Tomato growers want to know the state of every plant row each week: ripeness, disease, missing trusses. Walking the rows takes people they don't have. They need a battery-driven inspection robot that runs by itself along the heating pipes between the rows, films the crop on both sides in one pass, and gives an overview in any direction. At a row's end it must leave the pipes, cross the concrete path and enter the next row unaided.

A small firm will build it to order, one grower at a time. Pipes differ a little from house to house. The grower's own mechanic must be able to service it and push it out of a row when it is dead. Staff and visitors share the path, so it should look friendly, show its state from a distance, be easy to stop from either end, and not run into people.

The air is warm and humid, and water drips from crop and roof. Nobody hoses it down.

| Target | Value |
|---|---|
| Volume | 50 a year |
| Pipes | 45 to 51 mm, at 545 to 555 mm centres |
| Pipe tops | 150 mm over the greenhouse floor, 50 mm over the path |
| Unevenness of pipe tops, under a 1.5 m straight edge | 8 mm at most |
| Working speed | 0.5 m/s |
| Supply | 48 V, 250 W on average |
| Running time | 6 h |
| Extra sensors at camera height | 3 kg |
| Side views, over the pipes | any height from 1,350 to 1,700 mm |
| Mass | 220 kg at most |
| Width, at its widest | 1,000 mm at most |
| Height over the path, while passing doors | 2,100 mm at most |
| Turning on the spot | within 2.5 m |
| Sideways push at its highest point | 150 N without tipping |
| Crushing gaps | ISO 13854: arm 120 mm, head 300 mm |

**Design reasoning**

**What the rail and the path ask**

At the 220 kg limit the robot weighs 220 × 9.81 = 2,160 N. My mass budget is 160 kg, but adding up the pieces comes nearer 188 kg. I therefore size the structure for 220 kg and check tipping at 160 kg, where it is worst. I allow 120 N for rolling along the pipes, an estimate still to be tested.

**One level for pipe and path**

The pipe tops stand 50 mm over the path. A 150 mm rail wheel and a 250 mm rubber floor wheel on the same shaft differ by 50 mm in radius, so the robot rolls from pipe to path without changing height. The alternative, a second undercarriage that lowers, would need an actuator able to lift 2,160 N.

Four flanged idlers, 620 mm ahead of and behind the drive shafts, guide the robot. Their flanges lie outside the pipes. Play is about 4 mm a side on 48 mm pipes at 550 mm, and 0.9 mm on the widest rail. On the path the two driven wheels steer by their speed difference, and four castors carry the ends. The castors stand 375 mm from the middle, so they swivel outside the pipe loops. A camera under the front follows a coded tape along the path to each row, and a sensor at either end sees the pipe stop 115 mm before the first wheels reach that point.

**Keeping the drive wheels pressed down**

With six wheels fixed to the frame, a hollow under the middle would lift the driven pair. Each drive therefore rides on a welded arm, pivoted 260 mm from its shaft and sprung 360 mm from the pivot. The spring gives 260 N, or 260 × 360/260 = 360 N at the wheel. The arm's own weight adds roughly 130 N. Travel is 10 mm each way. The two wheels then carry about 980 N, a little over half the weight at 188 kg.

Driving needs a friction of 120/980 = 0.12, and about 0.15 in an 8 mm hollow, where the springs press less. That is close to what polyamide gives on wet pipe.

**Torque to the wheels**

A 1.27 N m servo through a 25:1 reducer gives 28 N m after losses, or 28/0.075 = 373 N at each rail wheel. At 120 rpm that is 0.94 m/s. Two gearmotors in line with the shafts would need 2 × (255 + 40) = 590 mm, and the frame's side tubes leave 360 mm. So one motor lies ahead of the shafts and one behind, each driving by an 08B chain at 1:1. At the 80 N m peak the chain pulls 80/0.0346 = 2.3 kN, 27 mm out on the reducer's shaft. Its maker must confirm the 2.5 kN rating there, or the peak must drop.

The 25 mm C45 half shaft runs in two UCP205 blocks. With half the limit weight on one floor wheel, 145 mm beyond the outer block, bending is 1,080 × 145/1,534 = 102 MPa. Notches about double that, still under C45's fatigue limit of some 250 MPa.

**Raising the cameras**

A fixed mast with its cameras at 1,700 mm would stand over 2.2 m above the path and miss the door. So the whole ladder-shaped mast rises from the body: two 40 × 40 × 2 mm posts on a carriage, four blocks and two size 15 rails, with 400 mm of stroke. A belt would need a brake against falling. A Tr18×4 screw holds by friction, since its thread slope is 4/(π × 16) = 0.08, under the 0.1 or more of greased bronze on steel.

Mast, head and 3 kg of sensors weigh about 23 × 9.81 = 226 N, against 500 N rated. At a friction of 0.15 the screw needs about 0.4 N m from a 1.9 N m stepper. A 150 N push at the top bends the posts to 43 MPa at their upper carriage bolts and loads each guide block with about 750 N, against a rating of 11.4 kN.

**Looking sideways and all round**

Two cameras look 30 degrees down through panes in the head, each between two light bars. A black hood keeps the lights' reflection in the pane from the lens. The top camera sits in a small turret on a hollow spindle, with its cable inside. A stepper of 0.45 N m through 20:60 teeth gives up to 1.35 N m before losses, against little but bearing and seal drag.

Extra sensors need a seat that a smooth head wouldn't give. Four M5 nuts, 200 mm apart in its front wall, hold them level with the lenses, and an M16 hole lets their cable in; screws and a plug close these until then. The sensors may stand out 130 mm, short of the console. Lowered, the head's underside is only 232 mm higher than the console's top, so they must end 70 mm above that underside; this leaves 302 mm for a person's head. At that reach 3 kg pull with 3 × 9.81 × 130/200 = 19 N on the upper two nuts.

**Frame and covers at fifty a year**

At this volume I avoid moulds and press tools. The frame is sawn S235 tube with laser-cut pads. If the drives gave no support, its side tubes would see 2,160 × 1,240/8/2/3,670 = 46 MPa between the idlers. Welding distorts, so the lift tower's seats are milled afterwards, and pillow blocks are pinned once their shafts are aligned. Covers are 5052 sheet, laser-cut, folded or rolled, welded and painted. Rail wheels are turned from cast polyamide.

Motors, reducers, bearings, chains, guides, castors, floor wheels, screw, battery, switches, sensors and all electronics but the controller board are bought.

**Dry boxes, power and moving cables**

Only console and head are closed, by foam gaskets; a fan blows filtered air through the console. Body and base shed drips and drain below, so the units in them are sealed types. The battery holds 48 × 40 = 1,920 Wh, or 7.7 h at 250 W. It charges through a side contact or a rear socket.

Two cables reach the head. Each hangs in a free 480 mm loop between sockets on a stay and on the mast, then climbs inside a post. The loops' connectors are coded differently, so they can't be crossed.

**Stopping for people**

Stop buttons sit on the console and the rear wall. A bumper in the stop circuit covers either end, so that at a creep people don't rely on the ultrasonic sensors alone. Eight of these watch both ends: a far field limits the robot to a creep of 15 rpm at the wheels, and a 0.3 m field bars travel that way. Lamp eyes, a cut-out smile and two red shoulder lamps make the front readable from along the path. A hand lever on the push handle opens both wheel brakes only while squeezed.

The lower sensors see 0.8 m ahead, or 0.68 m beyond a bumper. From the 0.94 m/s that the motors can reach, a full stop on wet pipe would take 0.94 × 0.1 + 0.94²/(2 × 0.5) = 0.98 m. So the drives keep to 0.5 m/s on the rail, and the safety relay trips a tenth above, from where a full stop takes 0.36 m. That is past the bumper's 80 mm, so at this speed the ultrasonic sensors must be proven safe for people, or a safety scanner added. Wherever either pipe sensor sees no pipe, as on the path, the relay allows only the creep. At 25 rpm the larger wheels would do 0.33 m/s there and stop in 0.14 m, past the 80 mm that the bumper gives. At 15 rpm they do 0.2 m/s and stop in 0.06 m, even with the braking of wet pipe. In a turn on the spot the corners swing 943/345 times as far, 0.16 m, so turns must slow to 9 rpm. The flanks have no sensors yet and need them. On the rail the same creep is 0.12 m/s.

**Build order and service**

The frame is welded and coated first. Then come the drives, built whole on the bench, the idlers and castors, the tower with lift and mast, battery, skirt with deck, electronics, console, body, and last the head. The battery lifts out under its own lid. Drivers, fuses and contactors face the service panel. Once its cables are off, a drive drops out by two screws, and a floor wheel comes out behind its cover.

**Check against the brief**

- Volume: suits these processes; not costed.
- Pipes and heights: met, with 0.9 to 7.6 mm of play a side.
- Unevenness: met at the drive wheels, 10 mm each way; open at the idlers.
- Speed: met on torque; grip on wet pipe to be tested. If it slips, the arms need stronger springs.
- Supply: 48 V met. The 250 W average and so the 6 h are to be tested; short of that, it needs a larger battery.
- Sensors: met. Lift and mast carry the 3 kg, and the head's front wall has the nuts that hold them.
- Side views: met, lenses from 1,326 to 1,726 mm.
- Mass: met by estimate, 160 to 188 kg; to be weighed.
- Width: met, 886 mm with castors swung out.
- Height: met, 1,849 mm lowered.
- Turning: met. The body sweeps 1.89 m, and the sensors ask for 2.2 m.
- Pushing out when dead: not shown. To my 120 N comes the drag of two back-driven reducers, to be asked of their maker.
- Push: met. 150 × 2.2 = 330 N m stands against 160 × 9.81 × 0.275 = 432 N m. From about 75 N the robot leans 1 degree, until a drive arm reaches its stop.
- Crushing gaps: missed. At the lowest position 153 mm under the rung, 306 mm under the head and 302 mm from extra sensors down to the console's top suffice, but the head's front edge comes within √(195² + 277²) − 45 = 294 mm of the console's rounded rear edge. The lift's lower stop must rise 10 mm.
- Humidity and drips: to be tested. If dew forms in the console, its boards need coating.

These weak spots stay open:

- Stopping within the bumper's 80 mm on the path rests on an estimate of the braking, and must be tested there; if it takes longer, the creep must slow.
- The idlers are rigid, so on a twisted rail one may hang clear. How far must be worked out against its 25 mm flange; if too far, one axle must pivot. A sharp step at a pipe joint may not be climbed from standstill. The grower must be asked how high his joints stand.
- Two of the console's twelve screws need an angled driver through the deck's hatch, which must come with the robot.

design.py (build123d, millimetres) builds the pieces and their assembly, and ends with product, the parts list, where each made piece names the folder of its shop programs. Its other words: bodies: what moves as one, the first standing still; joins: how the copies of a body hold; joints: a tree, each at 0 in the pose drawn; stops: copies that meet at the end of a range; couples: gears, screws, belts and cables; followers: pushed along until they touch; springs: their two ends; cables: drawn only; order: each copy with the way it comes from, and how far; show: about six seconds of the product at work; yearly: how many are made in a year; spec: the ratings, loads, sizes and flows of such a product; drives: what moves each axis; tools: tool points with their payload. Part 1 of 6:

FILE: design.py
"""Greenhouse pipe-rail inspection robot, on a length of its rail. x runs across the rails, y along them, the console faces -y."""

import math

from build123d import *


# Rail
GAUGE, RAIL_TOP = 550, 150
PIPE_D, PIPE_WALL, PIPE_LENGTH = 48, 2.5, 3000  # heating pipe; a length of the row
SLEEPER_L, SLEEPER_W, SLEEPER_H, SLEEPERS_Y = 660, 110, 20, (-1400, 0, 1400)
SADDLE_W, SADDLE_T, SADDLE_GRIP = 44, 5, 10
TRAVEL = (-700, 700)  # the robot runs the whole row, some 100 m; this much fits on the length drawn

# Stock
COVER_T, HEAD_T, PLATE_T, SKIRT_T = 2, 1.5, 3, 2
TUBE, TUBE_WALL = 40, 2
CLEAR = {3: 3.4, 4: 4.5, 5: 5.5, 6: 6.6, 8: 9, 10: 11}  # clearance holes
CLINCH = {4: (5.4, 7.9, 2), 5: (6.4, 8.7, 2), 6: (8.7, 11, 4)}  # self-clinching nuts: hole, body, height
STANDOFF_D = {3: 4.2, 4: 7.1}  # self-clinching standoffs and their holes
FOAM_T, FOAM_GAP, RIM, RIM_PITCH, RIM_CORNER = 6, 4, 24, 125, 10  # covers are screwed to standoffs, which let their gaskets be squeezed by a third
LEAD_IN = 0.5  # chamfer of seats
CONTROL_HOLE, SENSOR_HOLE = 22.3, 18.5  # IEC 60947-5-1 controls, M18 sensors

# Base
BASE_W, BASE_CORNER, SKIRT_Z, DECK_Z = 770, 60, 245, 450
BASE_L = 1520
SONARS = [(-155, 408), (155, 408), (-250, 280), (250, 280)]  # x, z on the skirt
CHARGER_Y, CHARGER_Z, CHARGER_L, CHARGER_H, CHARGER_T, CHARGER_SCREWS = -590, 335, 100, 100, 26, 60
HATCH_W, HATCH_FRONT, HATCH_REAR, HATCH_TAB = 430, -150, 556, 80  # opening in the deck
ENTRY, ENTRY_X, ENTRY_Y, ENTRY_PITCH, ENTRY_SCREWS = (110, 84, 12), 135, -255, 20, (96, 70)  # cable entries under the console
WHEEL_HATCH, WHEEL_COVER, WHEEL_COVER_SCREWS = (270, 117), (320, 142), (296, 118)  # a floor wheel comes out here
EDGE_L, EDGE_H, EDGE_REACH, EDGE_CORNER, EDGE_ROUND = 760, 56, 120, 50, 15  # safety edge on either skirt; it switches within 10 and gives 80
EDGE_Z, EDGE_SCREWS, EDGE_LEAD_X = 344, 280, -200
COMBINER, COMBINER_Y = (90, 60, 30), 620  # of the two charging inlets

# Body
BODY_W, BODY_H, BODY_FRONT, BODY_BEND, BODY_EDGE = 760, 320, -485, 55, 12
BODY_REAR = 685
DOME_X, DOME_Y, DOME_D, DOME_H, DOME_BASE, DOME_FLUTES = 332, -290, 50, 45, 5, 24
LID, LID_Y = (700, 418), 53  # its front edge and gasket run across the shoulders, behind the lamps
BATTERY_LID, BATTERY_LID_Y = (700, 364), 448
FOOT_W, BODY_SCREWS = 32, (-430, -240, 240, 430)  # flanges, screwed from under the deck
REAR_UNITS_Z, ISOLATOR_X, SOCKET_X, BUZZER_X, REAR_STOP_X = 180, 150, 0, -150, -280
ISOLATOR_FLANGE, ISOLATOR_SCREWS, ISOLATOR_BODY, ISOLATOR_HOLE, ISOLATOR_KNOB = (76, 6), 56, (54, 38), 55, (44, 8, 16)
ISOLATOR_STUDS, ISOLATOR_STUD_L = 30, 22  # M8
HANDLE_L, HANDLE_D, HANDLE_REACH, HANDLE_Z = 400, 20, 55, 245
COWL_W, COWL_L, COWL_H, COWL_Y, COWL_CORNER = 230, 220, 250, 120, 10
COWL_HATCH, COWL_DOOR, COWL_DOOR_SCREWS = (160, 180), (204, 224), (184, 204)  # for greasing the lift
WIPER_W, WIPER_L, WIPER_T, WIPER_SCREW = 220, 45, 4, (100, 28)

# Console
CONSOLE_W, CONSOLE_H, CONSOLE_FRONT, CONSOLE_REAR, CONSOLE_EDGE = 536, 660, -680, -170, 10
FACE_LEAN, DESK_LEAN, KNEE_H = 20, 40, 447
KNEE_BEND, BROW_BEND, NAPE_BEND = 60, 50, 45
EYE_X, EYE_UP, EYE_D, EYE_THREAD = 93, 378, 76, 70
NOSE_W, NOSE_H, NOSE_UP = 75, 39, 278
SMILE_W, SMILE_SAG, SMILE_UP, SMILE_T = 308, 57, 207, 15
DESK_UP = 128  # middle of screen and wells, up from the knee
SCREEN_W, SCREEN_H, SCREEN_T, SCREEN_BAND, PICTURE = 264, 212, 6, 148, (222, 125)
SCREEN_CASE, SCREEN_SCREWS = (236, 186, 34), (251, 176)
WELL_X, WELL_W, WELL_L, WELL_DEPTH, BUTTON_PITCH = 212, 66, 204, 23, 62
CONSOLE_SEAL, CONSOLE_SEAL_Y, CONSOLE_SCREW_PITCH = (512, 472), 256, 150  # back from the console's front
CONSOLE_LUG = 18  # the middle rear screw stands in from the gasket's line, so that a driver passes between motor and cross tube
SERVICE_PANEL, SERVICE_Z, FAN_X, FILTER_T = (470, 274), 469, -120, 8

# Frame
FRAME_X, FRAME_L, CENTRE_L, CROSS_Y = 200, 1500, 480, (-680, -260, 260, 680)
PAD_L, PAD_W, PAD_T, SEAT_WASHER_T = 140, 50, 12, 4
PIN_D, PIN_L, PIN_SPOTS = 4, 24, [(62, 11), (-62, -11)]  # each pillow block is drilled and pinned once its shaft is aligned
DECK_BRACKETS_Y, DECK_BRACKET_W, DECK_BRACKET_L, DECK_BRACKET_ARM, DECK_SCREW_X = (-580, 0, 580), 40, 150, (35, 22), 198
STAY_Y, STAY_Z, STAY_FLANGE, STAY_WINDOW = -95, 660, 20, (110, 270)
CASTOR_X, CASTOR_Y = 375, 460  # the castors pass outside the loop that joins the pipes on the headland, and swivel all round beside it
CASTOR_BRACKET_L, CASTOR_BRACKET_W, CASTOR_FLANGE, CASTOR_CORNER, CASTOR_HANGER_LAP = 820, 96, 40, 8, 32
FLOOR_CAMERA, FLOOR_CAMERA_SCREWS, LEAD_HOLE = (76, 50, 30), 60, 16
PIPE_SENSORS_Y, PIPE_SENSOR_GAP, PIPE_SENSOR_L = (-735, 735), 100, 60  # they look down from inside the skirt, and find the rail's end before the wheels do
SENSOR_BRACKET_W, SENSOR_BRACKET_Z = 36, 258
READER, READER_H, READER_Z, READER_SCREWS = 70, 35, 280, 50
BATTERY, BATTERY_Y, TRAY_Z, TRAY_FLANGE, BATTERY_POLES = (340, 250, 182), 420, 250, 35, (-120, 0, 120)
STRAP_W, BATTERY_PADS = 40, 290

# Running gear
RAIL_WHEEL_D, RAIL_WHEEL_W = 150, 70
FLANGE, FLANGED_W = [(RAIL_WHEEL_D, 58), (174, 60), (200, 78)], 84  # diameter and depth: a steep root guides, and a flare gathers the pipe from 19 to either side
TREAD_TAPER = 12  # leads the wheel on to the pipe
WHEEL_RECESS_D, WHEEL_WEB, WHEEL_BOLTS = 120, 40, 60
FLOOR_WHEEL_D, FLOOR_WHEEL_W = 250, 50
IDLER_Y, SHAFT_D, SHAFT_PLAY, SHAFT_START = 620, 25, 0.01, 45  # 25 h7
KEY_W, KEY_H, KEY_DEPTH, KEY_TOP, KEY_L, FLOOR_KEY_L, SPROCKET_KEY_L = 8, 7, 4, 15.8, 40, 32, 20  # DIN 6885
HUB_D, HUB_PLAY, HUB_FLANGE_D, HUB_FLANGE_T, HUB_BARREL = 40, 0.05, 80, 8, 45
HUB_BOSS_D, HUB_CHAMFER, SHAFT_CHAMFER, WHEEL_CHAMFER = 38, 0.8, 1, 2
SPACER_D, SPACER_WALL, SPACER_L, END_WASHER_D, END_WASHER_T, END_THREAD = 32, 3, 30, 36, 4, 20
CHAIN_X, CHAIN_PITCH, CHAIN_LINKS, SPROCKET_TEETH, SPROCKET_HUB, SPROCKET_SCREW_Z = 119, 12.7, 44, 17, 52, 13  # ISO 606 08B-1
MOTOR_FACE, MOTOR_FLANGE_T, MOTOR_BOLTS, MOTOR_PILOT, MOTOR_SIDE, MOTOR_L = 80, 10, 100, 80, 60, 255  # size 80 gearbox with a square flange, on a size 60 motor
MOTOR_SHAFT, MOTOR_SHAFT_L, MOTOR_KEY, MOTOR_KEY_TOP, MOTOR_KEY_PLAY = 20, 40, (32, 6), 12.5, 0.3
MOTOR_PLUGS, MOTOR_PLUG_H = (218, 243), 14  # power and encoder, back from the gearbox's face
TENSION, NUT_PLATE, NUT_PLATE_T, NUT_PLATE_HOLE = (-1, 4), 88, 6, 76  # the motor slides this far, to close its chain and to tighten it
JACK_LUG, JACK_Y, JACK_UP, JACK_SCREW_L = (14, 20, 8), 108, 24, 30
CASE_R, CASE_FOOT = 48, 22  # round the chains

# A lever on the push handle opens both brakes for as long as it is squeezed
BRAKE_ARM, BRAKE_SWING = 40, 18  # alike at the hand and at the motors: 12 of wire
BRAKE_LEVER, BRAKE_PIVOT, BRAKE_LEVER_W, BRAKE_LEVER_T = 195, 25, 12, 6  # back from the gearbox's face, and out from the motor's axis
SHEATH_STOP, SHEATH_BRACKET, SHEATH_SCREWS = 229, (25, 47, 44), (28, 17)  # back from the gearbox's face; foot, upright and width; apart, and before the upright
SHEATH_D, SHEATH_BEND, SHEATH_CUP, WIRE_D, WIRE_HOLE = 5, 45, 8, 1.6, 2.2
ADJUSTER_THREAD, ADJUSTER_HEAD, ADJUSTER_TIP = 24, 12, 13  # M6; its tip, before the bracket's back
RELEASE_X, RELEASE_LEAN, RELEASE_PIVOT, RELEASE_REACH, RELEASE_WIRES, RELEASE_LEAD = -10, 30, 22, 36, 8, 44
RELEASE_W, RELEASE_CLAMP, RELEASE_SCREWS, BLADE, BLADE_T = 18, (20, 44, 14), 32, (115, 30), 10

# Each drive rides on a sprung arm, 10 up and 10 down at its wheels; the two carry a little over half the weight
ARM_T, ARM_H, ARM_NOSE, ARM_TAIL, ARM_HOLE = 5, 104, (-22, -3), 22, 36
PIVOT_D, PIVOT_L, PIVOT_TUBE_D, PIVOT_TUBE_L, PIVOT_PLAY, LUG_T, LUG_DROP = 16, 100, 32, 85, 0.25, 6, 20  # ISO 7379 16 x 100
BUSH_D, BUSH_L, BUSH_FLANGE_D, BUSH_FLANGE_T = 18, 17, 24, 1
SPRING_Y, SPRING_D, SPRING_WIRE, SPRING_COILS, SPRING_FREE, SPRING_L = -100, 36, 4, 12, 125, 86  # 260 N as fitted
SPRING_PLATE_W, SPRING_SEAT_T, SPRING_FOOT_T, SPRING_TRAVEL = 50, 8, 6, 15
SPIGOT_D, SPIGOT_BORE, DROOP_SLEEVE_D = 25, 19, 12

# Mast and lift
POST_X, MAST_Y, RUNG, RUNG_WALL = 67, 100, 20, 1.5
RUNGS_Z = (770, 1355)
POST_Z, POST_L, POST_PORTS_Z = 510, 1220, (765, 1548)  # the head's cables and their plugs pass no bolt between these ports
SHELF_Z, SHELF_L, SHELF_REACH, SOCKET_HOLE, LOOP_PLUG_REACH = 710, 45, 30, 16.2, 50
LOOP_L = 480  # of each hanging cable between its plugs, enough for the lift's whole stroke
M12_L, M12_INSERT, M12_DEPTH, M12_KEY, M12_PLAY = 14, 8.4, 6, 1, 0.4  # IEC 61076-2
GROMMET_D, GROMMET_BEAD_D, GROMMET_HOLE, GROMMET_BORE, GROMMET_LIP = 25, 22, 20, 15, 2  # the bead is pushed through the hole
SLEEVE_D, SLEEVE_WALL = {8: 16, 6: 14}, 3.5  # keep the bolts from crushing the posts
LIFT = (-160, 240)  # at its lowest the rung stays 153 over the wipers, and the head 310 (ISO 13854: 120 for an arm, 300 for a head)
LEAD, LEAD_D, LEAD_CHAMFER, LEAD_Y = 4, 18, 1.5, 164  # Tr18x4: its root of 13.5 cleans up to the journals of 12
LEAD_FLOAT = 2  # the screw's upper journal slides this far either way in its bearing
TOWER_WALL, TOWER_L, TOWER_FOOT, TOWER_WINDOW, TOWER_BOLTS_Y = 5, 630, (190, 150, 8), (70, 64, 10), (115, 230)
SKIM = 1  # milled off the front and the back of the welded tower
GUIDE_Z, LIMITS_Z, LIMIT_SCREWS = 653, (365, 945), 14
CARRIAGE_W, CARRIAGE_H, CARRIAGE_T, CARRIAGE_Z, BLOCK_SPAN = 174, 220, 12, 616, 150
CARRIAGE_WINDOW, CARRIAGE_WINDOW_Y, MAST_BOLTS_Z, BLOCK_SINK = (60, 130), -10, (541, 691), 4.5
NUT_BLOCK, NUT_BLOCK_SCREWS, NUT_D, NUT_FLANGE, NUT_BOLTS = (56, 60, 30), 36, 28, (52, 10), 40
NUT_SEAT, NUT_SINK, NUT_BLOCK_CORNER, NUT_BLOCK_TAPS, BLOCK_SINK_D = 29, 5.2, 3, {5: 14, 6: 16}, 8  # the nut finds its place on the screw before it is tightened
LIFT_MOTOR_Z, THRUST_Z, BRACKET_T, BRACKET_W, BRACKET_SCREWS = 441, 497, 5, 80, (22, 40)
BEARING_BORE, BEARING_D, BEARING_W, BEARING_SEAT = 12, 28, 8, 27.98  # 6001 in N7
HOUSING_D, HOUSING_H, HOUSING_FLANGE_D, HOUSING_FLANGE_T, HOUSING_LIP, HOUSING_BOLTS = 36, 20, 56, 6, 24, 44
BUFFER_D, BUFFER_BORE, BUFFER_T = 36, 20, 8
NEMA23 = dict(side=56.4, length=105, pitch=47.14, thread=5, pilot=38.1, shaft=8, reach=21, flange=5)
NEMA17 = dict(side=42.3, length=48, pitch=31, thread=3, pilot=22, shaft=5, reach=24)

# Head
HEAD_Y, HEAD_Z = 105, 1502
LOWER_W, LOWER_H, UPPER_W, UPPER_H = 548, 280, 510, 248
LOWER_L, UPPER_L, HEAD_CORNER, LOWER_COVER, UPPER_COVER = 250, 210, 3.5, (540, 270), (502, 240)
STUD_X, STUD_Y, STUD_D, STUD_L = 180, -90, 8, 8  # breathers under the head
BREATHER_L, PROBE_L = 11, 45
SHIELD_D, SHIELD_PLATES, SHIELD_PITCH, SHIELD_REACH, SHIELD_ARM_D = 72, 6, 12, 120, 16  # round the climate probe, behind the head
WINDOW_W, WINDOW_H, WINDOW_Y, WINDOW_DROP, WINDOW_LAP = 130, 160, 48, 25, 7
PAYLOAD_PITCH = 200  # of the nuts for extra sensors, in the head's front wall; these must end 70 above its underside, to stay 302 over the console
HEAD_FRAME_W, HEAD_FRAME_NECK, HEAD_FRAME_H, HEAD_BOLTS_Z = 500, 440, 472, (1580, 1690)
POST_SEAL, POST_SEAL_SCREWS, POST_SEAL_GRIP, POST_SEAL_NOTCH = (220, 80), (100, 60, 3, 2), 1.5, (224, 9)  # closes the floor round the posts
CAMERA_REACH, CAMERA_RISE, CAMERA_TILT = 90, 30, 30  # the side cameras look down on the trusses; from their backs to the panes
SIDE_CAMERA, SIDE_LENS, LIGHT_BAR, LIGHT_PITCH = (40, 40, 42), (32, 74), (70, 26, 66), 50  # a light stands ahead of each camera and one behind
CAMERA_BRACKET_W, CAMERA_FOOT, CAMERA_SCREW_X, CAMERA_SCREWS, UNIT_SCREWS, LIGHT_SCREWS, PLUG_HOLE = 88, 40, -25, 68, 28, 50, 20
HOOD_W, HOOD_H, HOOD_DEPTH, HOOD_SILL, HOOD_WALL, HOOD_FLANGE, HOOD_HOLE = 66, 48, 30, 50, 2, 4, 36  # keeps the lights' reflection in the pane from the lens
COLLAR_D, COLLAR_BORE = 46, 31
TURRET_W, TURRET_H, TURRET_CORNER, LENS_UP, LENS_D = 60, 70, 8, 8, 14
TURRET_L, TURRET_POCKET, TURRET_SCREWS, TURRET_CAMERA_SCREWS = 60, (44, 52, 54), (48, 58), 20
POCKET_CORNER, LENS_HOLE, LENS_RECESS_D, LENS_RECESS, TURRET_TAPS = 11, 14.5, 22, 2, 8
SPINDLE_FLANGE_D, SPINDLE_FLANGE_T, SPINDLE_NECK, SPINDLE_SPIGOT, SPINDLE_BORE, SPINDLE_SCREWS = 38, 4, 7.5, 10, 6, 19
SPINDLE_L, SPINDLE_THREAD_L, SPINDLE_FLAT, SPINDLE_FLAT_L, SPINDLE_CHAMFER = 47, 10, 5.5, 5, 0.6
ROOF_HOLE, SPINDLE_NECK_D, SPINDLE_SINK, SPIGOT_L, SPIGOT_PLAY = 18, 16, 6.8, 3, 0.04
GEAR_MODULE, WHEEL_TEETH, PINION_TEETH, GEAR_W, GEAR_HUB_L, GEAR_BOSS_L, BACKLASH, PINION_ANGLE = 1, 60, 20, 8, 8, 6, 0.1, 18
GEAR_PLAY, GEAR_CHAMFER = 0.02, 0.3  # of the bores
WHEEL_HUB_D, WHEEL_BOSS_D, PINION_HUB_D, PAN_BRACKET_W, PAN_BRACKET_SCREWS, PAN_BRACKET_DROP = 24, 17, 16, 46, 66, 22

# Electronics; each module: width, height, depth, x, z
RACK_W, RACK_H, RACK_Y, RACK_WING, RACK_SCREW_X, RACK_SCREWS_Y = 436, 410, -400, 95, 198, (30, 72)
RACK_CREST = (400, 525)  # drivers, fuses, safety relay and contactors face the service opening
MODULES = {
    "drive fuses": (70, 80, 35, -152, 927), "safety relay": (112, 90, 60, -34, 927), "fuses": (70, 80, 35, 84, 927),
    "right servo": (100, 110, 40, -143, 822), "lift driver": (74, 110, 35, -34, 822), "left servo": (100, 110, 40, 75, 822),
    "first contactor": (40, 60, 50, 167, 815), "second contactor": (40, 60, 50, 167, 878), "precharge": (40, 60, 30, 167, 942),
    "computer": (130, 110, 50, 108, 700),
    "chopper": (60, 90, 40, -150, 570), "breaker": (56, 80, 32, -50, 570), "24 V": (56, 80, 32, 40, 570), "12 V": (56, 50, 26, 135, 540), "radio": (56, 50, 22, 135, 605),
}
TOP_FED = ("right servo", "lift driver", "left servo", "first contactor", "second contactor", "precharge")  # turned so that their terminals lie in the opening
HEAD_MODULES = {"vision": (130, 100, 45, 0, 1865), "pan driver": (56, 70, 22, 150, 1865), "climate": (50, 70, 28, -150, 1865)}
EAR = 5.5  # a module's screws, out from its sides
BOARD_W, BOARD_H, BOARD_T, BOARD_X, BOARD_Z, BOARD_SCREWS, STANDOFF_L = 170, 100, 1.6, -75, 700, (80, 90, 3, 2), 10
BOARD_CORNER = 3
BOARD_PLUGS = {  # one for each cable
    **{name: (x, 42) for name, x in (("run", -62), ("mode", -48), ("speed", -37), ("key", -26), ("lower limit", -13), ("upper limit", 13), ("front pipe sensor", 27), ("rear pipe sensor", 41), ("safety", 58))},
    **{name: (x, -42) for name, x in (("supply", -64), ("drives", -49), ("floor", -33), ("right eye", -12), ("left eye", 12), ("right lamp", 24), ("left lamp", 36), ("buzzer", 48), ("fan", 60))},
    "serial": (78, 0),
}
MAST_CABLE_D, SONAR_CABLE_D = 7, 4.5
PORTS = {  # in the cable entries: side, column from the middle outward, row from the front, cable diameter
    "head data": (1, 0, 0, MAST_CABLE_D), "left servo power": (1, 1, 0, 8), "left servo encoder": (1, 2, 0, 6), "front sonars": (1, 3, 0, SONAR_CABLE_D),
    "upper limit": (1, 0, 1, 3.5), "lift motor": (1, 1, 1, 7), "front pipe sensor": (1, 2, 1, 4), "plus": (1, 3, 1, 7),
    "lower limit": (1, 0, 2, 3.5), "right lamp": (1, 1, 2, 3.5), "rear pipe sensor": (1, 2, 2, 4), "minus": (1, 3, 2, 7),
    "head supply": (-1, 0, 0, MAST_CABLE_D), "right servo power": (-1, 1, 0, 8), "right servo encoder": (-1, 2, 0, 6), "rear sonars": (-1, 3, 0, SONAR_CABLE_D),
    "floor camera": (-1, 0, 1, 4), "rear stop": (-1, 1, 1, 4), "antenna": (-1, 2, 1, 3), "left lamp": (-1, 3, 1, 3.5),
    "safety edge": (-1, 0, 2, 4), "release": (-1, 1, 2, 4), "buzzer": (-1, 2, 2, 3.5), "front edge": (-1, 3, 2, 4),
}

# Pillow block UCP205
PILLOW_BLOCK_H = 36.5  # shaft height
PILLOW_BLOCK_L = 140  # length of the foot
PILLOW_BLOCK_A = 38  # width of the foot
PILLOW_BLOCK_E = 105  # bolt spacing
PILLOW_BLOCK_HOLE = 13  # bolt slot width
PILLOW_BLOCK_SLOT = 18  # bolt slot length
PILLOW_BLOCK_G = 15  # foot thickness at the bolts
PILLOW_BLOCK_TOP = 71  # height in all
PILLOW_BLOCK_BODY = 27  # width of the housing round the bearing
PILLOW_BLOCK_BORE = 25  # shaft diameter
PILLOW_BLOCK_SEAT = 52  # ball seat of the insert
PILLOW_BLOCK_B = 34.1  # inner ring's length
PILLOW_BLOCK_SHORT = 14.3  # inner ring from the middle to its short end
PILLOW_BLOCK_BO = 17  # insert's outer ring width
PILLOW_BLOCK_RIM = 33.7  # inner ring's outside
PILLOW_BLOCK_GRUB = 6  # two grub screws, 120 degrees apart
PILLOW_BLOCK_GRUB_L = 5  # their length
PILLOW_BLOCK_END = 5  # grub screws from the long end

# Swivel castor 75
CASTOR_D = 75  # wheel diameter
CASTOR_W = 25  # tread width
CASTOR_H = 100  # total height, floor to plate top
CASTOR_PL = 77  # plate length
CASTOR_PW = 67  # plate width
CASTOR_PT = 2.5  # plate thickness
CASTOR_HX = 61.5  # bolt holes apart, along the plate's length
CASTOR_HY = 51.5  # bolt holes apart, along its width
CASTOR_HOLE = 8.2  # bolt hole
CASTOR_OFF = 30  # axle behind the swivel axis
CASTOR_HUB = 32  # hub length, between the fork's legs
CASTOR_AXLE = 8  # axle bolt
CASTOR_T = 2.5  # fork sheet thickness
CASTOR_RACE = 50  # diameter of the swivel bearing
CASTOR_RH = 9  # height of the swivel bearing

# Profile rail 15
PROFILE_RAIL_L = 620  # rail length; cut to order
PROFILE_RAIL_WR = 15  # rail width
PROFILE_RAIL_HR = 15  # rail height
PROFILE_RAIL_WAIST = 11  # rail width between the ball tracks
PROFILE_RAIL_PITCH = 60  # rail holes' pitch
PROFILE_RAIL_END = 6  # least distance from a rail hole to the rail's end
PROFILE_RAIL_HOLE = 4.5  # rail's screw hole
PROFILE_RAIL_HEAD = 7.5  # counterbore diameter
PROFILE_RAIL_SINK = 5.3  # counterbore depth
PROFILE_RAIL_H = 28  # height from the rail's underside to the carriage's top
PROFILE_RAIL_GAP = 4.3  # carriage's height above the rail's underside
PROFILE_RAIL_W = 34  # carriage width
PROFILE_RAIL_BODY = 34  # carriage width below the flange; W where it has none
PROFILE_RAIL_FLANGE = 7  # flange thickness
PROFILE_RAIL_LC = 61.4  # carriage length over its end caps
PROFILE_RAIL_LB = 39.4  # length of its steel block
PROFILE_RAIL_BX = 26  # carriage holes' pitch along the rail
PROFILE_RAIL_BY = 26  # carriage holes' pitch across
PROFILE_RAIL_TH = 4  # carriage holes' thread
PROFILE_RAIL_DEEP = 5  # carriage holes' thread depth

# Fan 80 x 25
FAN_S = 80  # side of the square frame
FAN_T = 25  # depth of the frame
FAN_P = 71.5  # pitch of the four screw holes
FAN_HOLE = 4.3  # screw hole
FAN_FL = 4  # thickness of each of the two flanges
FAN_BORE = 76.4  # air duct's inner diameter
FAN_HUB = 35  # rotor hub's diameter
FAN_BLADES = 7  # blades
FAN_ARMS = 4  # struts that hold the motor
FAN_ARM = 3  # depth of the struts
FAN_WIRE = 1.4  # lead's outer diameter

# Tube plug 40 x 40
PLUG_HEAD = 5  # thickness of the end that shows
PLUG_DEEP = 13  # depth in the tube
PLUG_SKIN = 1.6  # wall of the sleeve
PLUG_RIBS = 4  # ribs that grip the tube
PLUG_RIB_H = 1.2  # their height
PLUG_RIB_T = 0.9  # their thickness
PLUG_RIB_PITCH = 3  # their spacing
PLUG_GRIP = 0.06  # by which they are wider than the bore

# Worked out
AXLE_Z = RAIL_TOP + RAIL_WHEEL_D / 2
PIPE_Z = RAIL_TOP - PIPE_D / 2
PAD_Z = AXLE_Z + PILLOW_BLOCK_H
FRAME_Z = PAD_Z + PAD_T + TUBE / 2
FRAME_TOP, FRAME_SIDE = FRAME_Z + TUBE / 2, FRAME_X + TUBE / 2
CASTOR_Z = AXLE_Z - FLOOR_WHEEL_D / 2 + CASTOR_H
CASTOR_HANGER_H = FRAME_Z - TUBE / 2 + CASTOR_HANGER_LAP - CASTOR_Z - PLATE_T
WHEEL_X = (GAUGE - RAIL_WHEEL_W) / 2
HUB_BOSS = WHEEL_X - HUB_FLANGE_T - FRAME_X - PILLOW_BLOCK_SHORT
HUB_END = WHEEL_X + HUB_BARREL
FLOOR_HUB_END = HUB_END + SPACER_L + FLOOR_WHEEL_W
SHAFT_L, AXLE_L = FLOOR_HUB_END - SHAFT_START, 2 * HUB_END
HUB_KEY_X, FLOOR_KEY_X, SPROCKET_KEY_X = WHEEL_X + 10, FLOOR_HUB_END - FLOOR_WHEEL_W / 2 - 5, CHAIN_X + 9
MOTOR_X, MOTOR_Y = POST_X + PAD_W / 2, (CHAIN_LINKS - SPROCKET_TEETH) * CHAIN_PITCH / 2
ARM_X, PIVOT_Y, ARM_GAP = (POST_X + FRAME_X) / 2, CROSS_Y[2], FRAME_X - POST_X - PAD_W - 2 * ARM_T
LUG_REACH = PIVOT_TUBE_L / 2 + BUSH_FLANGE_T + PIVOT_PLAY
CASE_Y = (-CASE_R, MOTOR_Y + CASE_R + 2)
GUARD_Y, GUARD_SCREWS = sum(CASE_Y) / 2, CASE_Y[1] - CASE_Y[0] + CASE_FOOT
SEAT_Z = FRAME_TOP - 2 * TUBE_WALL - SPRING_SEAT_T
SPRING_Z, SPIGOT_H = SEAT_Z - SPRING_L, (SPRING_L - SPRING_TRAVEL) / 2
DROOP_Z = SPRING_Z - SPRING_FOOT_T - SPRING_TRAVEL
BUMP, DROOP = (math.degrees(math.atan(SPRING_TRAVEL / (PIVOT_Y - SPRING_Y + d / 2))) for d in (SPIGOT_D, END_WASHER_D))
BATTERY_TOP = TRAY_Z + COVER_T + BATTERY[2]
STRAP_Z = BATTERY_TOP + FOAM_GAP
STRAP_X = FRAME_X - TUBE / 2 + TRAY_FLANGE / 2 + 2
BODY_Y, BODY_L, BODY_TOP = (BODY_FRONT + BODY_REAR) / 2, BODY_REAR - BODY_FRONT, DECK_Z + BODY_H
BODY_SCREW_X = BODY_W / 2 - FOOT_W / 2 - 3
RELEASE_WIRE = RELEASE_PIVOT + BRAKE_ARM
RELEASE_DROP = Vector(RELEASE_X - RELEASE_REACH - SHEATH_BEND - 10, BODY_REAR + HANDLE_REACH - RELEASE_WIRE * math.sin(math.radians(RELEASE_LEAN)))
LID_Z = BODY_TOP + FOAM_GAP
COWL_TOP = LID_Z + COVER_T + COWL_H
CONSOLE_L = CONSOLE_REAR - CONSOLE_FRONT
KNEE = Vector(KNEE_H * math.tan(math.radians(FACE_LEAN)), KNEE_H)
BROW = Vector(KNEE.X + (CONSOLE_H - KNEE_H) * math.tan(math.radians(DESK_LEAN)), CONSOLE_H)
CONSOLE_LINE = [Vector(CONSOLE_L, FOAM_GAP), Vector(CONSOLE_L, CONSOLE_H), BROW, KNEE, KNEE.normalized() * FOAM_GAP]
CONSOLE_BENDS = (NAPE_BEND, BROW_BEND, KNEE_BEND)
BODY_LINE = [Vector(BODY_L / 2, 0), Vector(BODY_L / 2, BODY_H), Vector(-BODY_L / 2, BODY_H), Vector(-BODY_L / 2, 0)]
FACE = Plane.XZ.rotated((-FACE_LEAN, 0, 0))
DESK = Plane((0, KNEE.X, KNEE.Y), (1, 0, 0), Plane.XZ.rotated((-DESK_LEAN, 0, 0)).z_dir)
TOWER_Z = FRAME_TOP + PAD_T + TOWER_FOOT[2]
CARRIAGE_Y = MAST_Y + TUBE / 2 + CARRIAGE_T
TOWER_Y = CARRIAGE_Y + PROFILE_RAIL_H + TUBE / 2 - SKIM
GUIDE_SCREWS = int((PROFILE_RAIL_L - 2 * PROFILE_RAIL_END) // PROFILE_RAIL_PITCH) + 1
NUT_Z = THRUST_Z + HOUSING_H + BUFFER_T - LIFT[0]
NUT_BLOCK_Z = NUT_Z + NUT_FLANGE[1]
STEADY_Z = NUT_BLOCK_Z + NUT_BLOCK[2] + LIFT[1] + BUFFER_T + BRACKET_T
BRACKETS_Z = (LIFT_MOTOR_Z + BRACKET_T, THRUST_Z, STEADY_Z)
BRACKET_REACH = TOWER_Y + TUBE / 2 - SKIM + BRACKET_T - LEAD_Y
LEAD_Z = THRUST_Z + 2 * BEARING_W
LEAD_L = STEADY_Z + BEARING_W - LEAD_FLOAT - LEAD_Z
LEAD_GROOVE = LEAD_L + BEARING_W + 2 * LEAD_FLOAT
LEDGE_Z = HEAD_Z + LOWER_H - HEAD_T
ROOF_Z = HEAD_Z + LOWER_H + UPPER_H - PLATE_T
LOWER_WALL, UPPER_WALL = LOWER_H - PLATE_T - HEAD_T, UPPER_H - PLATE_T
HEAD_FRAME_Y, LOWER_Z = MAST_Y - TUBE / 2, HEAD_Z + PLATE_T + LOWER_WALL / 2
CAMERA_X = LOWER_W / 2 - HEAD_T - PLATE_T - CAMERA_REACH * math.cos(math.radians(CAMERA_TILT))
HOOD_BACK = Plane.XY.rotated((-CAMERA_TILT, 0, 0)).offset(HOOD_DEPTH)
TURRET_Z = ROOF_Z + SPINDLE_NECK + SPINDLE_FLANGE_T
GEAR_Z = ROOF_Z - 2 * BEARING_W - GEAR_BOSS_L - GEAR_W
PINION = Vector(GEAR_MODULE * (WHEEL_TEETH + PINION_TEETH) / 2, 0).rotate(Axis.Z, PINION_ANGLE) + Vector(0, HEAD_Y)
PAN_MOTOR_Z = GEAR_Z + GEAR_W - NEMA17["reach"]

UP, DOWN, RIGHT, LEFT, AFT, FORE = (0, 0, 1), (0, 0, -1), (1, 0, 0), (-1, 0, 0), (0, 1, 0), (0, -1, 0)
ON = (Align.CENTER, Align.CENTER, Align.MIN)
UNDER = (Align.CENTER, Align.CENTER, Align.MAX)
CUT = Mode.SUBTRACT


def at(x, y, z, way=UP, across=None):
    """A place whose z points that way; its x lies across, or level so that its y points up."""
    return Location(Plane((x, y, z), across or (RIGHT if way in (UP, DOWN) else Vector(UP).cross(Vector(way))), way))


def grid(*pattern):
    return GridLocations(*pattern).local_locations


def ring(diameter, count=4, start=45):
    return PolarLocations(diameter / 2, count, start, rotate=False).local_locations


def rim_screws(width, length):
    """Places all round a cover, in the middle of its gasket."""
    spans = (width - RIM, length - RIM)
    gaps = [math.ceil(span / RIM_PITCH) for span in spans]
    spots = grid(spans[0] / gaps[0], spans[1] / gaps[1], gaps[0] + 1, gaps[1] + 1)
    return [spot for spot in spots if abs(spot.position.X) > spans[0] / 2 - 1 or abs(spot.position.Y) > spans[1] / 2 - 1]


def opening(width, length):
    """What a cover of that size closes: width, length and corner."""
    return width - 2 * RIM, length - 2 * RIM, RIM_CORNER


def port(name):
    side, column, row, _ = PORTS[name]
    return Vector(side * (ENTRY_X + (column - 1.5) * ENTRY_PITCH), ENTRY_Y + (row - 1) * ENTRY_PITCH)


def beside(points, distance):
    """The line that runs at that distance to the left of the given one."""
    lefts = [Vector(a.Y - b.Y, b.X - a.X).normalized() for a, b in zip(points, points[1:])]
    shifts = [lefts[0], *((a + b) / (1 + a.dot(b)) for a, b in zip(lefts, lefts[1:])), lefts[-1]]
    return [p + shift * distance for p, shift in zip(points, shifts)]


def strip(points, thickness, radii=None):
    """Section of bent sheet: the metal lies left of the line; inside radii are one thickness unless given."""
    near = [Vector(p) for p in points]
    far = beside(near, thickness)
    radii = radii or [thickness] * (len(near) - 2)
    left = [(b - a).cross(c - b).Z > 0 for a, b, c in zip(near, near[1:], near[2:])]
    with BuildSketch() as section:
        with BuildLine():
            FilletPolyline(*near, radius=[r + thickness * turn for r, turn in zip(radii, left)])
            FilletPolyline(*far, radius=[r + thickness * (not turn) for r, turn in zip(radii, left)])
            Line(near[0], far[0])
            Line(near[-1], far[-1])
        make_face()
    return section.sketch


def tube_section(size, wall):
    with BuildSketch() as section:
        RectangleRounded(size, size, 2 * wall)
        RectangleRounded(size - 2 * wall, size - 2 * wall, wall, mode=CUT)
    return section.sketch


# ---------------------------------------------------------------- Base, body and console


def make_skirt(front):
    inside = BASE_CORNER - SKIRT_T
    line = [(-BASE_W / 2, 0), (-BASE_W / 2, -BASE_L / 2), (BASE_W / 2, -BASE_L / 2), (BASE_W / 2, 0)]
    with BuildPart() as skirt:
        extrude(strip(line, SKIRT_T, [inside, inside]), DECK_Z - COVER_T - SKIRT_Z, dir=UP)
        with BuildSketch(Plane.XZ.offset(BASE_L / 2)):
            with Locations([(x, z - SKIRT_Z) for x, z in SONARS]):
                Circle(SENSOR_HOLE / 2)
            with Locations((EDGE_LEAD_X if front else -EDGE_LEAD_X, EDGE_Z - SKIRT_Z)):
                Circle(LEAD_HOLE / 2)
            with Locations([(k * EDGE_SCREWS, EDGE_Z - SKIRT_Z) for k in (-1, 0, 1)]):
                Circle(CLEAR[5] / 2)
        extrude(amount=-SKIRT_T, mode=CUT)
        with BuildSketch(Plane.YZ):
            RectangleRounded(WHEEL_HATCH[0], 2 * WHEEL_HATCH[1], 15)
            with Locations((0, WHEEL_COVER[1] / 2)):
                with GridLocations(*WHEEL_COVER_SCREWS, 2, 2):
                    Circle(CLINCH[4][0] / 2)
        extrude(amount=BASE_W / 2, both=True, mode=CUT)
        if front:
            with BuildSketch(Plane(at(-BASE_W / 2, CHARGER_Y, CHARGER_Z - SKIRT_Z, LEFT))):
                Circle(10)
                with GridLocations(CHARGER_SCREWS, 0, 2, 1):
                    Circle(CLEAR[5] / 2)
            extrude(amount=-SKIRT_T, mode=CUT)
    return skirt.part


def make_skirt_front():
    return make_skirt(True)


def make_skirt_rear():
    return make_skirt(False)


def make_wheel_cover():
    return make_plate(*WHEEL_COVER, COVER_T, RIM_CORNER, [(CLEAR[4], grid(*WHEEL_COVER_SCREWS, 2, 2))])


def make_deck():
    with BuildPart() as deck:
        with BuildSketch():
            RectangleRounded(BASE_W, BASE_L, BASE_CORNER)
            with Locations((0, (HATCH_FRONT + HATCH_REAR) / 2)):
                RectangleRounded(HATCH_W, HATCH_REAR - HATCH_FRONT, 15, mode=CUT)
            with GridLocations(HATCH_W, 0, 2, 1):
                RectangleRounded(HATCH_TAB, HATCH_TAB, 10)  # tabs over the middle brackets
            with Locations([(side * DECK_SCREW_X, y) for side in (1, -1) for y in DECK_BRACKETS_Y]):
                Circle(4, mode=CUT)
            with Locations(BODY_FEET):
                Circle(3.5, mode=CUT)
            with Locations(CONSOLE_FEET):
                Circle(CLEAR[4] / 2, mode=CUT)
            with Locations((ENTRY_X, ENTRY_Y), (-ENTRY_X, ENTRY_Y)):
                RectangleRounded(4 * ENTRY_PITCH, 3 * ENTRY_PITCH, 5, mode=CUT)
                with GridLocations(*ENTRY_SCREWS, 2, 2):
                    Circle(CLINCH[4][0] / 2, mode=CUT)
            with Locations(RACK_FEET):
                Circle(CLINCH[5][0] / 2, mode=CUT)
            with Locations(COMBINER_FEET):
                Circle(CLINCH[4][0] / 2, mode=CUT)
            with Locations(RELEASE_DROP):
                Circle(GROMMET_HOLE / 2, mode=CUT)
        extrude(amount=COVER_T)
    return deck.part


def make_body_wrap():
    with BuildPart() as wrap:
        extrude(Plane.YZ * strip(BODY_LINE, COVER_T, [BODY_BEND - COVER_T] * 2), BODY_W / 2 - BODY_EDGE, both=True)
        with Locations((0, CONSOLE_REAR + 1 - BODY_Y, 0)):  # the console stands in this notch
            Box(CONSOLE_W + 2, CONSOLE_L, BODY_H, align=(Align.CENTER, Align.MAX, Align.MIN), mode=CUT)
        with BuildSketch(Plane.XY.offset(BODY_H)):
            for lid, y in ((LID, LID_Y), (BATTERY_LID, BATTERY_LID_Y)):
                screws = rim_screws(*lid)
                with Locations((0, y - BODY_Y)):
                    RectangleRounded(*opening(*lid))
                    with Locations(screws):
                        Circle(STANDOFF_D[4] / 2)
            with Locations((DOME_X, DOME_Y - BODY_Y), (-DOME_X, DOME_Y - BODY_Y)):
                Circle(CONTROL_HOLE / 2)
        extrude(amount=-COVER_T, mode=CUT)
        with BuildSketch(Plane.XZ.offset(-BODY_L / 2)):
            with Locations([(x, REAR_UNITS_Z) for x in (SOCKET_X, BUZZER_X, REAR_STOP_X)]):
                Circle(CONTROL_HOLE / 2)
            with Locations((ISOLATOR_X, REAR_UNITS_Z)):
                Circle(ISOLATOR_HOLE / 2)
                with GridLocations(ISOLATOR_SCREWS, ISOLATOR_SCREWS, 2, 2):
                    Circle(CLINCH[5][0] / 2)
            with Locations((HANDLE_L / 2, HANDLE_Z), (-HANDLE_L / 2, HANDLE_Z)):
                Circle(CLEAR[8] / 2)
        extrude(amount=COVER_T, mode=CUT)
    return wrap.part


def side_outline(line, bends, edge, rise):
    """Side of a cover: it fills the edge bar, down to that height over the deck."""
    inner = beside(line, edge)
    way = inner[-1] - inner[-2]
    corners = [Vector(inner[0].X, rise), *inner[1:-1], inner[-2] + way * ((rise - inner[-2].Y) / way.Y)]
    with BuildSketch(Plane.YZ) as outline:
        with BuildLine():
            FilletPolyline(*corners, radius=[r - edge for r in bends])
            Line(corners[-1], corners[0])
        make_face()
    return outline.sketch


def make_edge_bar(line, bends, edge):
    """Quarter-round bar that blends a cover's wrap into its side; its flat back lies on x = 0."""
    spine = beside(line, edge)
    with BuildPart() as bar:
        with BuildLine(Plane.YZ) as path:
            FilletPolyline(*((p.X, p.Y) for p in spine), radius=[r - edge for r in bends])
        with BuildSketch(Plane.XY.offset(spine[0].Y)):
            with BuildLine():
                Polyline((0, line[0].X), (0, spine[0].X), (edge, spine[0].X))
                CenterArc((0, spine[0].X), edge, 0, 90)
            make_face()
        sweep(path=path.wire())
    return bar.part


def make_body_side():
    reach = BODY_L / 2 - BODY_EDGE - 10
    with BuildPart() as side:
        extrude(side_outline(BODY_LINE, [BODY_BEND] * 2, BODY_EDGE, 2 * COVER_T), COVER_T, dir=LEFT)
        extrude(Plane.XZ * strip([(-FOOT_W, 0), (0, 0), (0, 4 * COVER_T)], COVER_T), reach, both=True)  # foot
        with BuildSketch():
            with Locations([(BODY_SCREW_X - BODY_W / 2, y) for y in BODY_SCREWS]):
                Circle(CLINCH[5][0] / 2)
        extrude(amount=COVER_T, mode=CUT)
    return side.part


def make_body_edge():
    return make_edge_bar(BODY_LINE, [BODY_BEND] * 2, BODY_EDGE)


def make_console_wrap():
    with BuildPart() as wrap:
        extrude(Plane.YZ * strip(CONSOLE_LINE, COVER_T, [r - COVER_T for r in CONSOLE_BENDS]), CONSOLE_W / 2 - CONSOLE_EDGE, both=True)
        with BuildSketch(FACE):
            with Locations((EYE_X, EYE_UP), (-EYE_X, EYE_UP)):
                Circle(EYE_THREAD / 2 + 0.25)
            with Locations((0, NOSE_UP)):
                RectangleRounded(NOSE_W, NOSE_H, 2)
            with BuildLine(mode=Mode.PRIVATE) as smile:
                ThreePointArc((-SMILE_W / 2, SMILE_UP + SMILE_SAG), (0, SMILE_UP), (SMILE_W / 2, SMILE_UP + SMILE_SAG))
            SlotArc(smile.edge(), SMILE_T)
        extrude(amount=-COVER_T, mode=CUT)
        with BuildSketch(DESK):
            with Locations((0, DESK_UP)):
                RectangleRounded(SCREEN_CASE[0] + 2, SCREEN_CASE[1] + 2, 3)
                with GridLocations(*SCREEN_SCREWS, 2, 2):
                    Circle(CLEAR[4] / 2)
                with GridLocations(2 * WELL_X, 0, 2, 1):
                    SlotOverall(WELL_L, WELL_W, rotation=90)
        extrude(amount=-COVER_T, mode=CUT)
        with BuildSketch(Plane(at(0, CONSOLE_L, SERVICE_Z, AFT))):
            RectangleRounded(*opening(*SERVICE_PANEL))
            with Locations(SERVICE_SCREWS):
                Circle(STANDOFF_D[4] / 2)
        extrude(amount=-COVER_T, mode=CUT)
    return wrap.part


def make_console_side():
    with BuildPart() as side:
        extrude(side_outline(CONSOLE_LINE, CONSOLE_BENDS, CONSOLE_EDGE, FOAM_GAP), COVER_T, dir=LEFT)
    return side.part


def console_opening():
    """What the console's foot and its gasket leave open; a lug carries the middle rear screw."""
    with BuildSketch() as gap:
        RectangleRounded(*opening(*CONSOLE_SEAL))
        with Locations((0, (CONSOLE_SEAL[1] - RIM - CONSOLE_LUG) / 2)):
            SlotCenterToCenter(CONSOLE_LUG, RIM, rotation=90, mode=CUT)
    return gap.sketch


def make_console_foot():
    """A frame welded into the console's lower edge; it stands on the gasket."""
    lean, gap = math.radians(FACE_LEAN), console_opening()
    with BuildPart() as foot:
        with BuildSketch():
            for side, end in ((CONSOLE_EDGE, COVER_T), (COVER_T, CONSOLE_EDGE)):  # the corners are left to the edge bars
                front = (FOAM_GAP + COVER_T) * math.tan(lean) + end / math.cos(lean)
                with Locations((0, front)):
                    Rectangle(CONSOLE_W - 2 * side, CONSOLE_L - end - front, align=(Align.CENTER, Align.MIN))
            with Locations((0, CONSOLE_SEAL_Y)):
                add(gap, mode=CUT)
            with Locations([(x, y - CONSOLE_FRONT) for x, y in CONSOLE_FEET]):
                Circle(STANDOFF_D[4] / 2, mode=CUT)
        extrude(amount=COVER_T)
    return foot.part


def make_gasket(size):
    """Closed-cell foam, drawn as cut: thicker than the gap that it seals."""
    return make_plate(*size, FOAM_T, RIM_CORNER, [(STANDOFF_D[4] + 1, rim_screws(*size))], opening(*size))


def make_console_gasket():
    gap = console_opening()
    with BuildPart() as gasket:
        with BuildSketch():
            RectangleRounded(*CONSOLE_SEAL, RIM_CORNER)
            add(gap, mode=CUT)
            with Locations(CONSOLE_SCREWS):
                Circle((STANDOFF_D[4] + 1) / 2, mode=CUT)
        extrude(amount=FOAM_T)
    return gasket.part


def make_console_edge_right():
    return make_edge_bar(CONSOLE_LINE, CONSOLE_BENDS, CONSOLE_EDGE)


def make_console_edge_left():
    return mirror(make_console_edge_right(), Plane.YZ)

def make_plate(width, length, thickness, corner, holes=(), window=None):
    """Flat plate with rounded corners; holes: (diameter, places); window: (width, length, corner)."""
    with BuildPart() as plate:
        with BuildSketch():
            RectangleRounded(width, length, corner)
            if window:
                RectangleRounded(*window, mode=CUT)
            for diameter, places in holes:
                with Locations(places):
                    Circle(diameter / 2, mode=CUT)
        extrude(amount=thickness)
    return plate.part


def make_face_backing():
    return make_plate(SMILE_W + 40, 2 * (NOSE_UP - SMILE_UP), COVER_T, 10)


def make_well_wall():
    with BuildPart() as wall:
        with BuildSketch():
            SlotOverall(WELL_L + 2 * COVER_T, WELL_W + 2 * COVER_T, rotation=90)
            SlotOverall(WELL_L, WELL_W, rotation=90, mode=CUT)
            split(bisect_by=Plane.XZ)
        extrude(amount=WELL_DEPTH - COVER_T)
    return wall.part


def make_well_floor():
    with BuildPart() as floor:
        with BuildSketch():
            SlotOverall(WELL_L + 2 * COVER_T, WELL_W + 2 * COVER_T, rotation=90)
            with GridLocations(0, BUTTON_PITCH, 1, 3):
                Circle(CONTROL_HOLE / 2, mode=CUT)
        extrude(amount=COVER_T)
    return floor.part


def make_service_panel():
    with BuildPart() as panel:
        with BuildSketch():
            RectangleRounded(*SERVICE_PANEL, RIM_CORNER)
            with Locations(SERVICE_SCREWS):
                Circle(CLEAR[4] / 2, mode=CUT)
            with Locations((FAN_X, 0), (-FAN_X, 0)):  # air in, and out
                Circle(FAN_BORE / 2, mode=CUT)
                with GridLocations(FAN_P, FAN_P, 2, 2):
                    Circle(CLEAR[4] / 2, mode=CUT)
        extrude(amount=COVER_T)
    return panel.part


def make_service_gasket():
    return make_gasket(SERVICE_PANEL)


def make_lid():
    with BuildPart() as lid:
        with BuildSketch():
            RectangleRounded(*LID, RIM_CORNER)
            with Locations(rim_screws(*LID)):
                Circle(CLEAR[4] / 2, mode=CUT)
            with Locations((0, COWL_Y - LID_Y)):
                RectangleRounded(COWL_W - 2 * COVER_T, COWL_L - 2 * COVER_T, COWL_CORNER - COVER_T, mode=CUT)
        extrude(amount=COVER_T)
    return lid.part


def make_battery_lid():
    return make_plate(*BATTERY_LID, COVER_T, RIM_CORNER, [(CLEAR[4], rim_screws(*BATTERY_LID)), (CONTROL_HOLE, [(0, 0)])])


def make_battery_gasket():
    return make_gasket(BATTERY_LID)


def make_lid_gasket():
    return make_gasket(LID)


def make_cowl_half():
    line = [(-COWL_W / 2, 0), (-COWL_W / 2, -COWL_L / 2), (COWL_W / 2, -COWL_L / 2), (COWL_W / 2, 0)]
    with BuildPart() as cowl:
        extrude(strip(line, COVER_T, [COWL_CORNER - COVER_T] * 2), COWL_H, dir=UP)
        with BuildSketch(Plane.XZ.offset(COWL_L / 2)):
            with Locations((0, COWL_H / 2)):
                RectangleRounded(*COWL_HATCH, RIM_CORNER)
                with GridLocations(*COWL_DOOR_SCREWS, 2, 2):
                    Circle(CLINCH[4][0] / 2)
        extrude(amount=-COVER_T, mode=CUT)
    return cowl.part


def make_cowl_door():
    return make_plate(*COWL_DOOR, COVER_T, RIM_CORNER, [(CLEAR[4], grid(*COWL_DOOR_SCREWS, 2, 2))])


def make_cowl_top():
    with BuildPart() as top:
        with BuildSketch():
            RectangleRounded(COWL_W, COWL_L, COWL_CORNER)
            with Locations((0, MAST_Y - COWL_Y)):
                RectangleRounded(2 * POST_X + TUBE + 8, TUBE + 8, 5, mode=CUT)
                with GridLocations(2 * WIPER_SCREW[0], 2 * WIPER_SCREW[1], 2, 2):
                    Circle(CLINCH[4][0] / 2, mode=CUT)
        extrude(amount=COVER_T)
    return top.part


def make_wiper():
    with BuildPart() as wiper:
        with BuildSketch():
            Rectangle(WIPER_W, WIPER_L, align=(Align.CENTER, Align.MIN))
            fillet(vertices().group_by(Axis.Y)[-1], 6)
            with GridLocations(2 * POST_X, 0, 2, 1):
                RectangleRounded(TUBE + 1.5, TUBE + 1.5, 4, mode=CUT)
            with Locations((WIPER_SCREW[0], WIPER_SCREW[1]), (-WIPER_SCREW[0], WIPER_SCREW[1])):
                Circle(CLEAR[5] / 2, mode=CUT)
        extrude(amount=WIPER_T)
    return wiper.part


def make_rack():
    half = RACK_W / 2
    with BuildPart() as rack:
        with BuildSketch(Plane.XY.offset(2 * PLATE_T)):
            add(strip([(-half, RACK_WING), (-half, 0), (half, 0), (half, RACK_WING)], PLATE_T))
        extrude(amount=RACK_H - 2 * PLATE_T)
        with BuildSketch(Plane.XZ):
            with Locations((0, RACK_H)):
                RectangleRounded(RACK_CREST[0], 2 * (RACK_CREST[1] - RACK_H), 6)
        extrude(amount=-PLATE_T)
        for line in ([(half - 35, 0), (half, 0), (half, 12)], [(-half, 12), (-half, 0), (35 - half, 0)]):  # feet
            extrude(Plane.XZ.offset(-RACK_WING) * strip(line, PLATE_T), RACK_WING - 15, dir=FORE)
        with BuildSketch(Plane.YZ):  # the wings narrow upward
            Polygon((RACK_WING, 80), (RACK_WING, RACK_H), (30, RACK_H), align=None)
        extrude(amount=half, both=True, mode=CUT)
        with BuildSketch():
            with Locations([(side * RACK_SCREW_X, y) for side in (1, -1) for y in RACK_SCREWS_Y]):
                Circle(3.5)
        extrude(amount=PLATE_T, mode=CUT)
        with BuildSketch(Plane.XZ):
            with Locations([(x, z - DECK_Z) for x, z in ears(MODULES)]):
                Circle(CLINCH[4][0] / 2)
            with Locations((BOARD_X, BOARD_Z - DECK_Z)):
                with GridLocations(*BOARD_SCREWS):
                    Circle(STANDOFF_D[3] / 2)
        extrude(amount=-PLATE_T, mode=CUT)
    return rack.part


def make_board():
    return make_plate(BOARD_W, BOARD_H, BOARD_T, BOARD_CORNER, [(3.2, grid(*BOARD_SCREWS))])


def ears(modules):
    return [(x + side * (width / 2 + EAR), z) for width, _, _, x, z in modules.values() for side in (1, -1)]


SERVICE_SCREWS = rim_screws(*SERVICE_PANEL)
BODY_FEET = [(side * BODY_SCREW_X, BODY_Y + y) for side in (1, -1) for y in BODY_SCREWS]
CONSOLE_REAR_SCREWS = [(side * (CONSOLE_SEAL[0] - RIM) / 4, (CONSOLE_SEAL[1] - RIM) / 2) for side in (1, -1)]  # over the drives; reached through the deck's hatch
CONSOLE_SCREWS = [*CONSOLE_REAR_SCREWS, *((side * (CONSOLE_SEAL[0] - RIM) / 2, (k + 1 / 3) * CONSOLE_SCREW_PITCH) for side in (1, -1) for k in (-1, 0, 1)),
                  *((k * CONSOLE_SCREW_PITCH, (RIM - CONSOLE_SEAL[1]) / 2) for k in (-1, 0, 1)), (0, (CONSOLE_SEAL[1] - RIM) / 2 - CONSOLE_LUG)]
CONSOLE_FEET = [(x, CONSOLE_FRONT + CONSOLE_SEAL_Y + y) for x, y in CONSOLE_SCREWS]
COMBINER_FEET = [(side * (COMBINER[0] / 2 + EAR), COMBINER_Y) for side in (1, -1)]
RACK_FEET = [(side * RACK_SCREW_X, RACK_Y + y) for side in (1, -1) for y in RACK_SCREWS_Y]


# ---------------------------------------------------------------- Head


def make_head_wrap(width, length, height, windows):
    x, y = width / 2, length / 2
    with BuildPart() as wrap:
        extrude(strip([(-x, y), (-x, -y), (x, -y), (x, y)], HEAD_T, [HEAD_CORNER - HEAD_T] * 2), height, dir=UP)
        if windows:
            with BuildSketch(Plane.YZ):
                with Locations((WINDOW_Y, height / 2 - WINDOW_DROP)):
                    RectangleRounded(WINDOW_W, WINDOW_H, 12)
            extrude(amount=x, both=True, mode=CUT)
            with BuildSketch(Plane.XZ.offset(y)):  # extra sensors and their cable
                with Locations((0, height / 2)):
                    Circle(SOCKET_HOLE / 2)
                    with GridLocations(PAYLOAD_PITCH, PAYLOAD_PITCH, 2, 2):
                        Circle(CLINCH[5][0] / 2)
            extrude(amount=-HEAD_T, mode=CUT)
    return wrap.part


def make_lower_wrap():
    return make_head_wrap(LOWER_W, LOWER_L, LOWER_WALL, True)


def make_upper_wrap():
    return make_head_wrap(UPPER_W, UPPER_L, UPPER_WALL, False)


def make_head_floor():
    with BuildPart() as floor:
        with BuildSketch():
            RectangleRounded(LOWER_W, LOWER_L, HEAD_CORNER)
            with Locations((POST_X, MAST_Y - HEAD_Y), (-POST_X, MAST_Y - HEAD_Y)):
                RectangleRounded(TUBE + 1, TUBE + 1, 4, mode=CUT)
            with Locations((0, MAST_Y - HEAD_Y)):
                with GridLocations(*POST_SEAL_SCREWS):
                    Circle(CLEAR[4] / 2, mode=CUT)
            with Locations((STUD_X, STUD_Y), (-STUD_X, STUD_Y)):
                Circle(STUD_D / 2, mode=CUT)  # M8 x 1
        extrude(amount=PLATE_T)
    return floor.part


def make_post_seal(thickness, post, screw):
    with BuildPart() as plate:
        with BuildSketch():
            RectangleRounded(*POST_SEAL, RIM_CORNER)
            with GridLocations(2 * POST_X, 0, 2, 1):
                RectangleRounded(post, post, 2 * TUBE_WALL, mode=CUT)
            with GridLocations(*POST_SEAL_SCREWS):
                Circle(screw / 2, mode=CUT)
        extrude(amount=thickness)
    return plate.part


def make_post_gasket():
    """Drawn as cut: it grips the posts, and the seal plate squeezes it on the floor."""
    return make_post_seal(FOAM_T, TUBE - 2 * POST_SEAL_GRIP, STANDOFF_D[4] + 1)


def make_seal_plate():
    return make_post_seal(COVER_T, TUBE + 1, STANDOFF_D[4])


def make_head_ledge():
    front = HEAD_FRAME_Y - PLATE_T - HEAD_Y
    with BuildPart() as ledge:
        with BuildSketch():
            RectangleRounded(LOWER_W, LOWER_L, HEAD_CORNER)
            with Locations((0, front)):
                RectangleRounded(HEAD_FRAME_NECK + 16, UPPER_L / 2 - 20 - front, 5, align=(Align.CENTER, Align.MIN), mode=CUT)
        extrude(amount=HEAD_T)
    return ledge.part


def make_head_roof():
    return make_plate(UPPER_W, UPPER_L, PLATE_T, HEAD_CORNER, [(ROOF_HOLE, [(0, 0)]), (CLEAR[4], ring(HOUSING_BOLTS))])


def make_head_frame():
    base = HEAD_Z + PLATE_T
    with BuildPart() as frame:
        with BuildSketch():
            Rectangle(HEAD_FRAME_W, LOWER_WALL, align=(Align.CENTER, Align.MIN))
            Rectangle(HEAD_FRAME_NECK, HEAD_FRAME_H, align=(Align.CENTER, Align.MIN))
            fillet(vertices().group_by(Axis.Y)[-1], 30)
            with Locations((0, LOWER_WALL / 2)):
                SlotOverall(200, 64, rotation=90, mode=CUT)
            RectangleRounded(POST_SEAL_NOTCH[0], 2 * POST_SEAL_NOTCH[1], PLATE_T, mode=CUT)
            with Locations([(side * POST_X, z - base) for side in (1, -1) for z in HEAD_BOLTS_Z]):
                Circle(CLINCH[6][0] / 2, mode=CUT)
            with Locations([(x, z - base) for x, z in HEAD_FRAME_NUTS]):
                Circle(CLINCH[4][0] / 2, mode=CUT)
        extrude(amount=PLATE_T)
    return frame.part


def make_head_rim(width, height, cover):
    with BuildPart() as rim:
        with BuildSketch():
            Rectangle(width - 2 * HEAD_T, height)
            RectangleRounded(*opening(*cover), mode=CUT)
            with Locations(rim_screws(*cover)):
                Circle(STANDOFF_D[4] / 2, mode=CUT)
        extrude(amount=COVER_T)
    return rim.part


def make_lower_rim():
    return make_head_rim(LOWER_W, LOWER_WALL, LOWER_COVER)


def make_upper_rim():
    return make_head_rim(UPPER_W, UPPER_WALL, UPPER_COVER)


def make_lower_gasket():
    return make_gasket(LOWER_COVER)


def make_upper_gasket():
    return make_gasket(UPPER_COVER)


def make_lower_cover():
    return make_plate(*LOWER_COVER, COVER_T, RIM_CORNER, [(CLEAR[4], rim_screws(*LOWER_COVER)), (SOCKET_HOLE, [(0, 0)])])
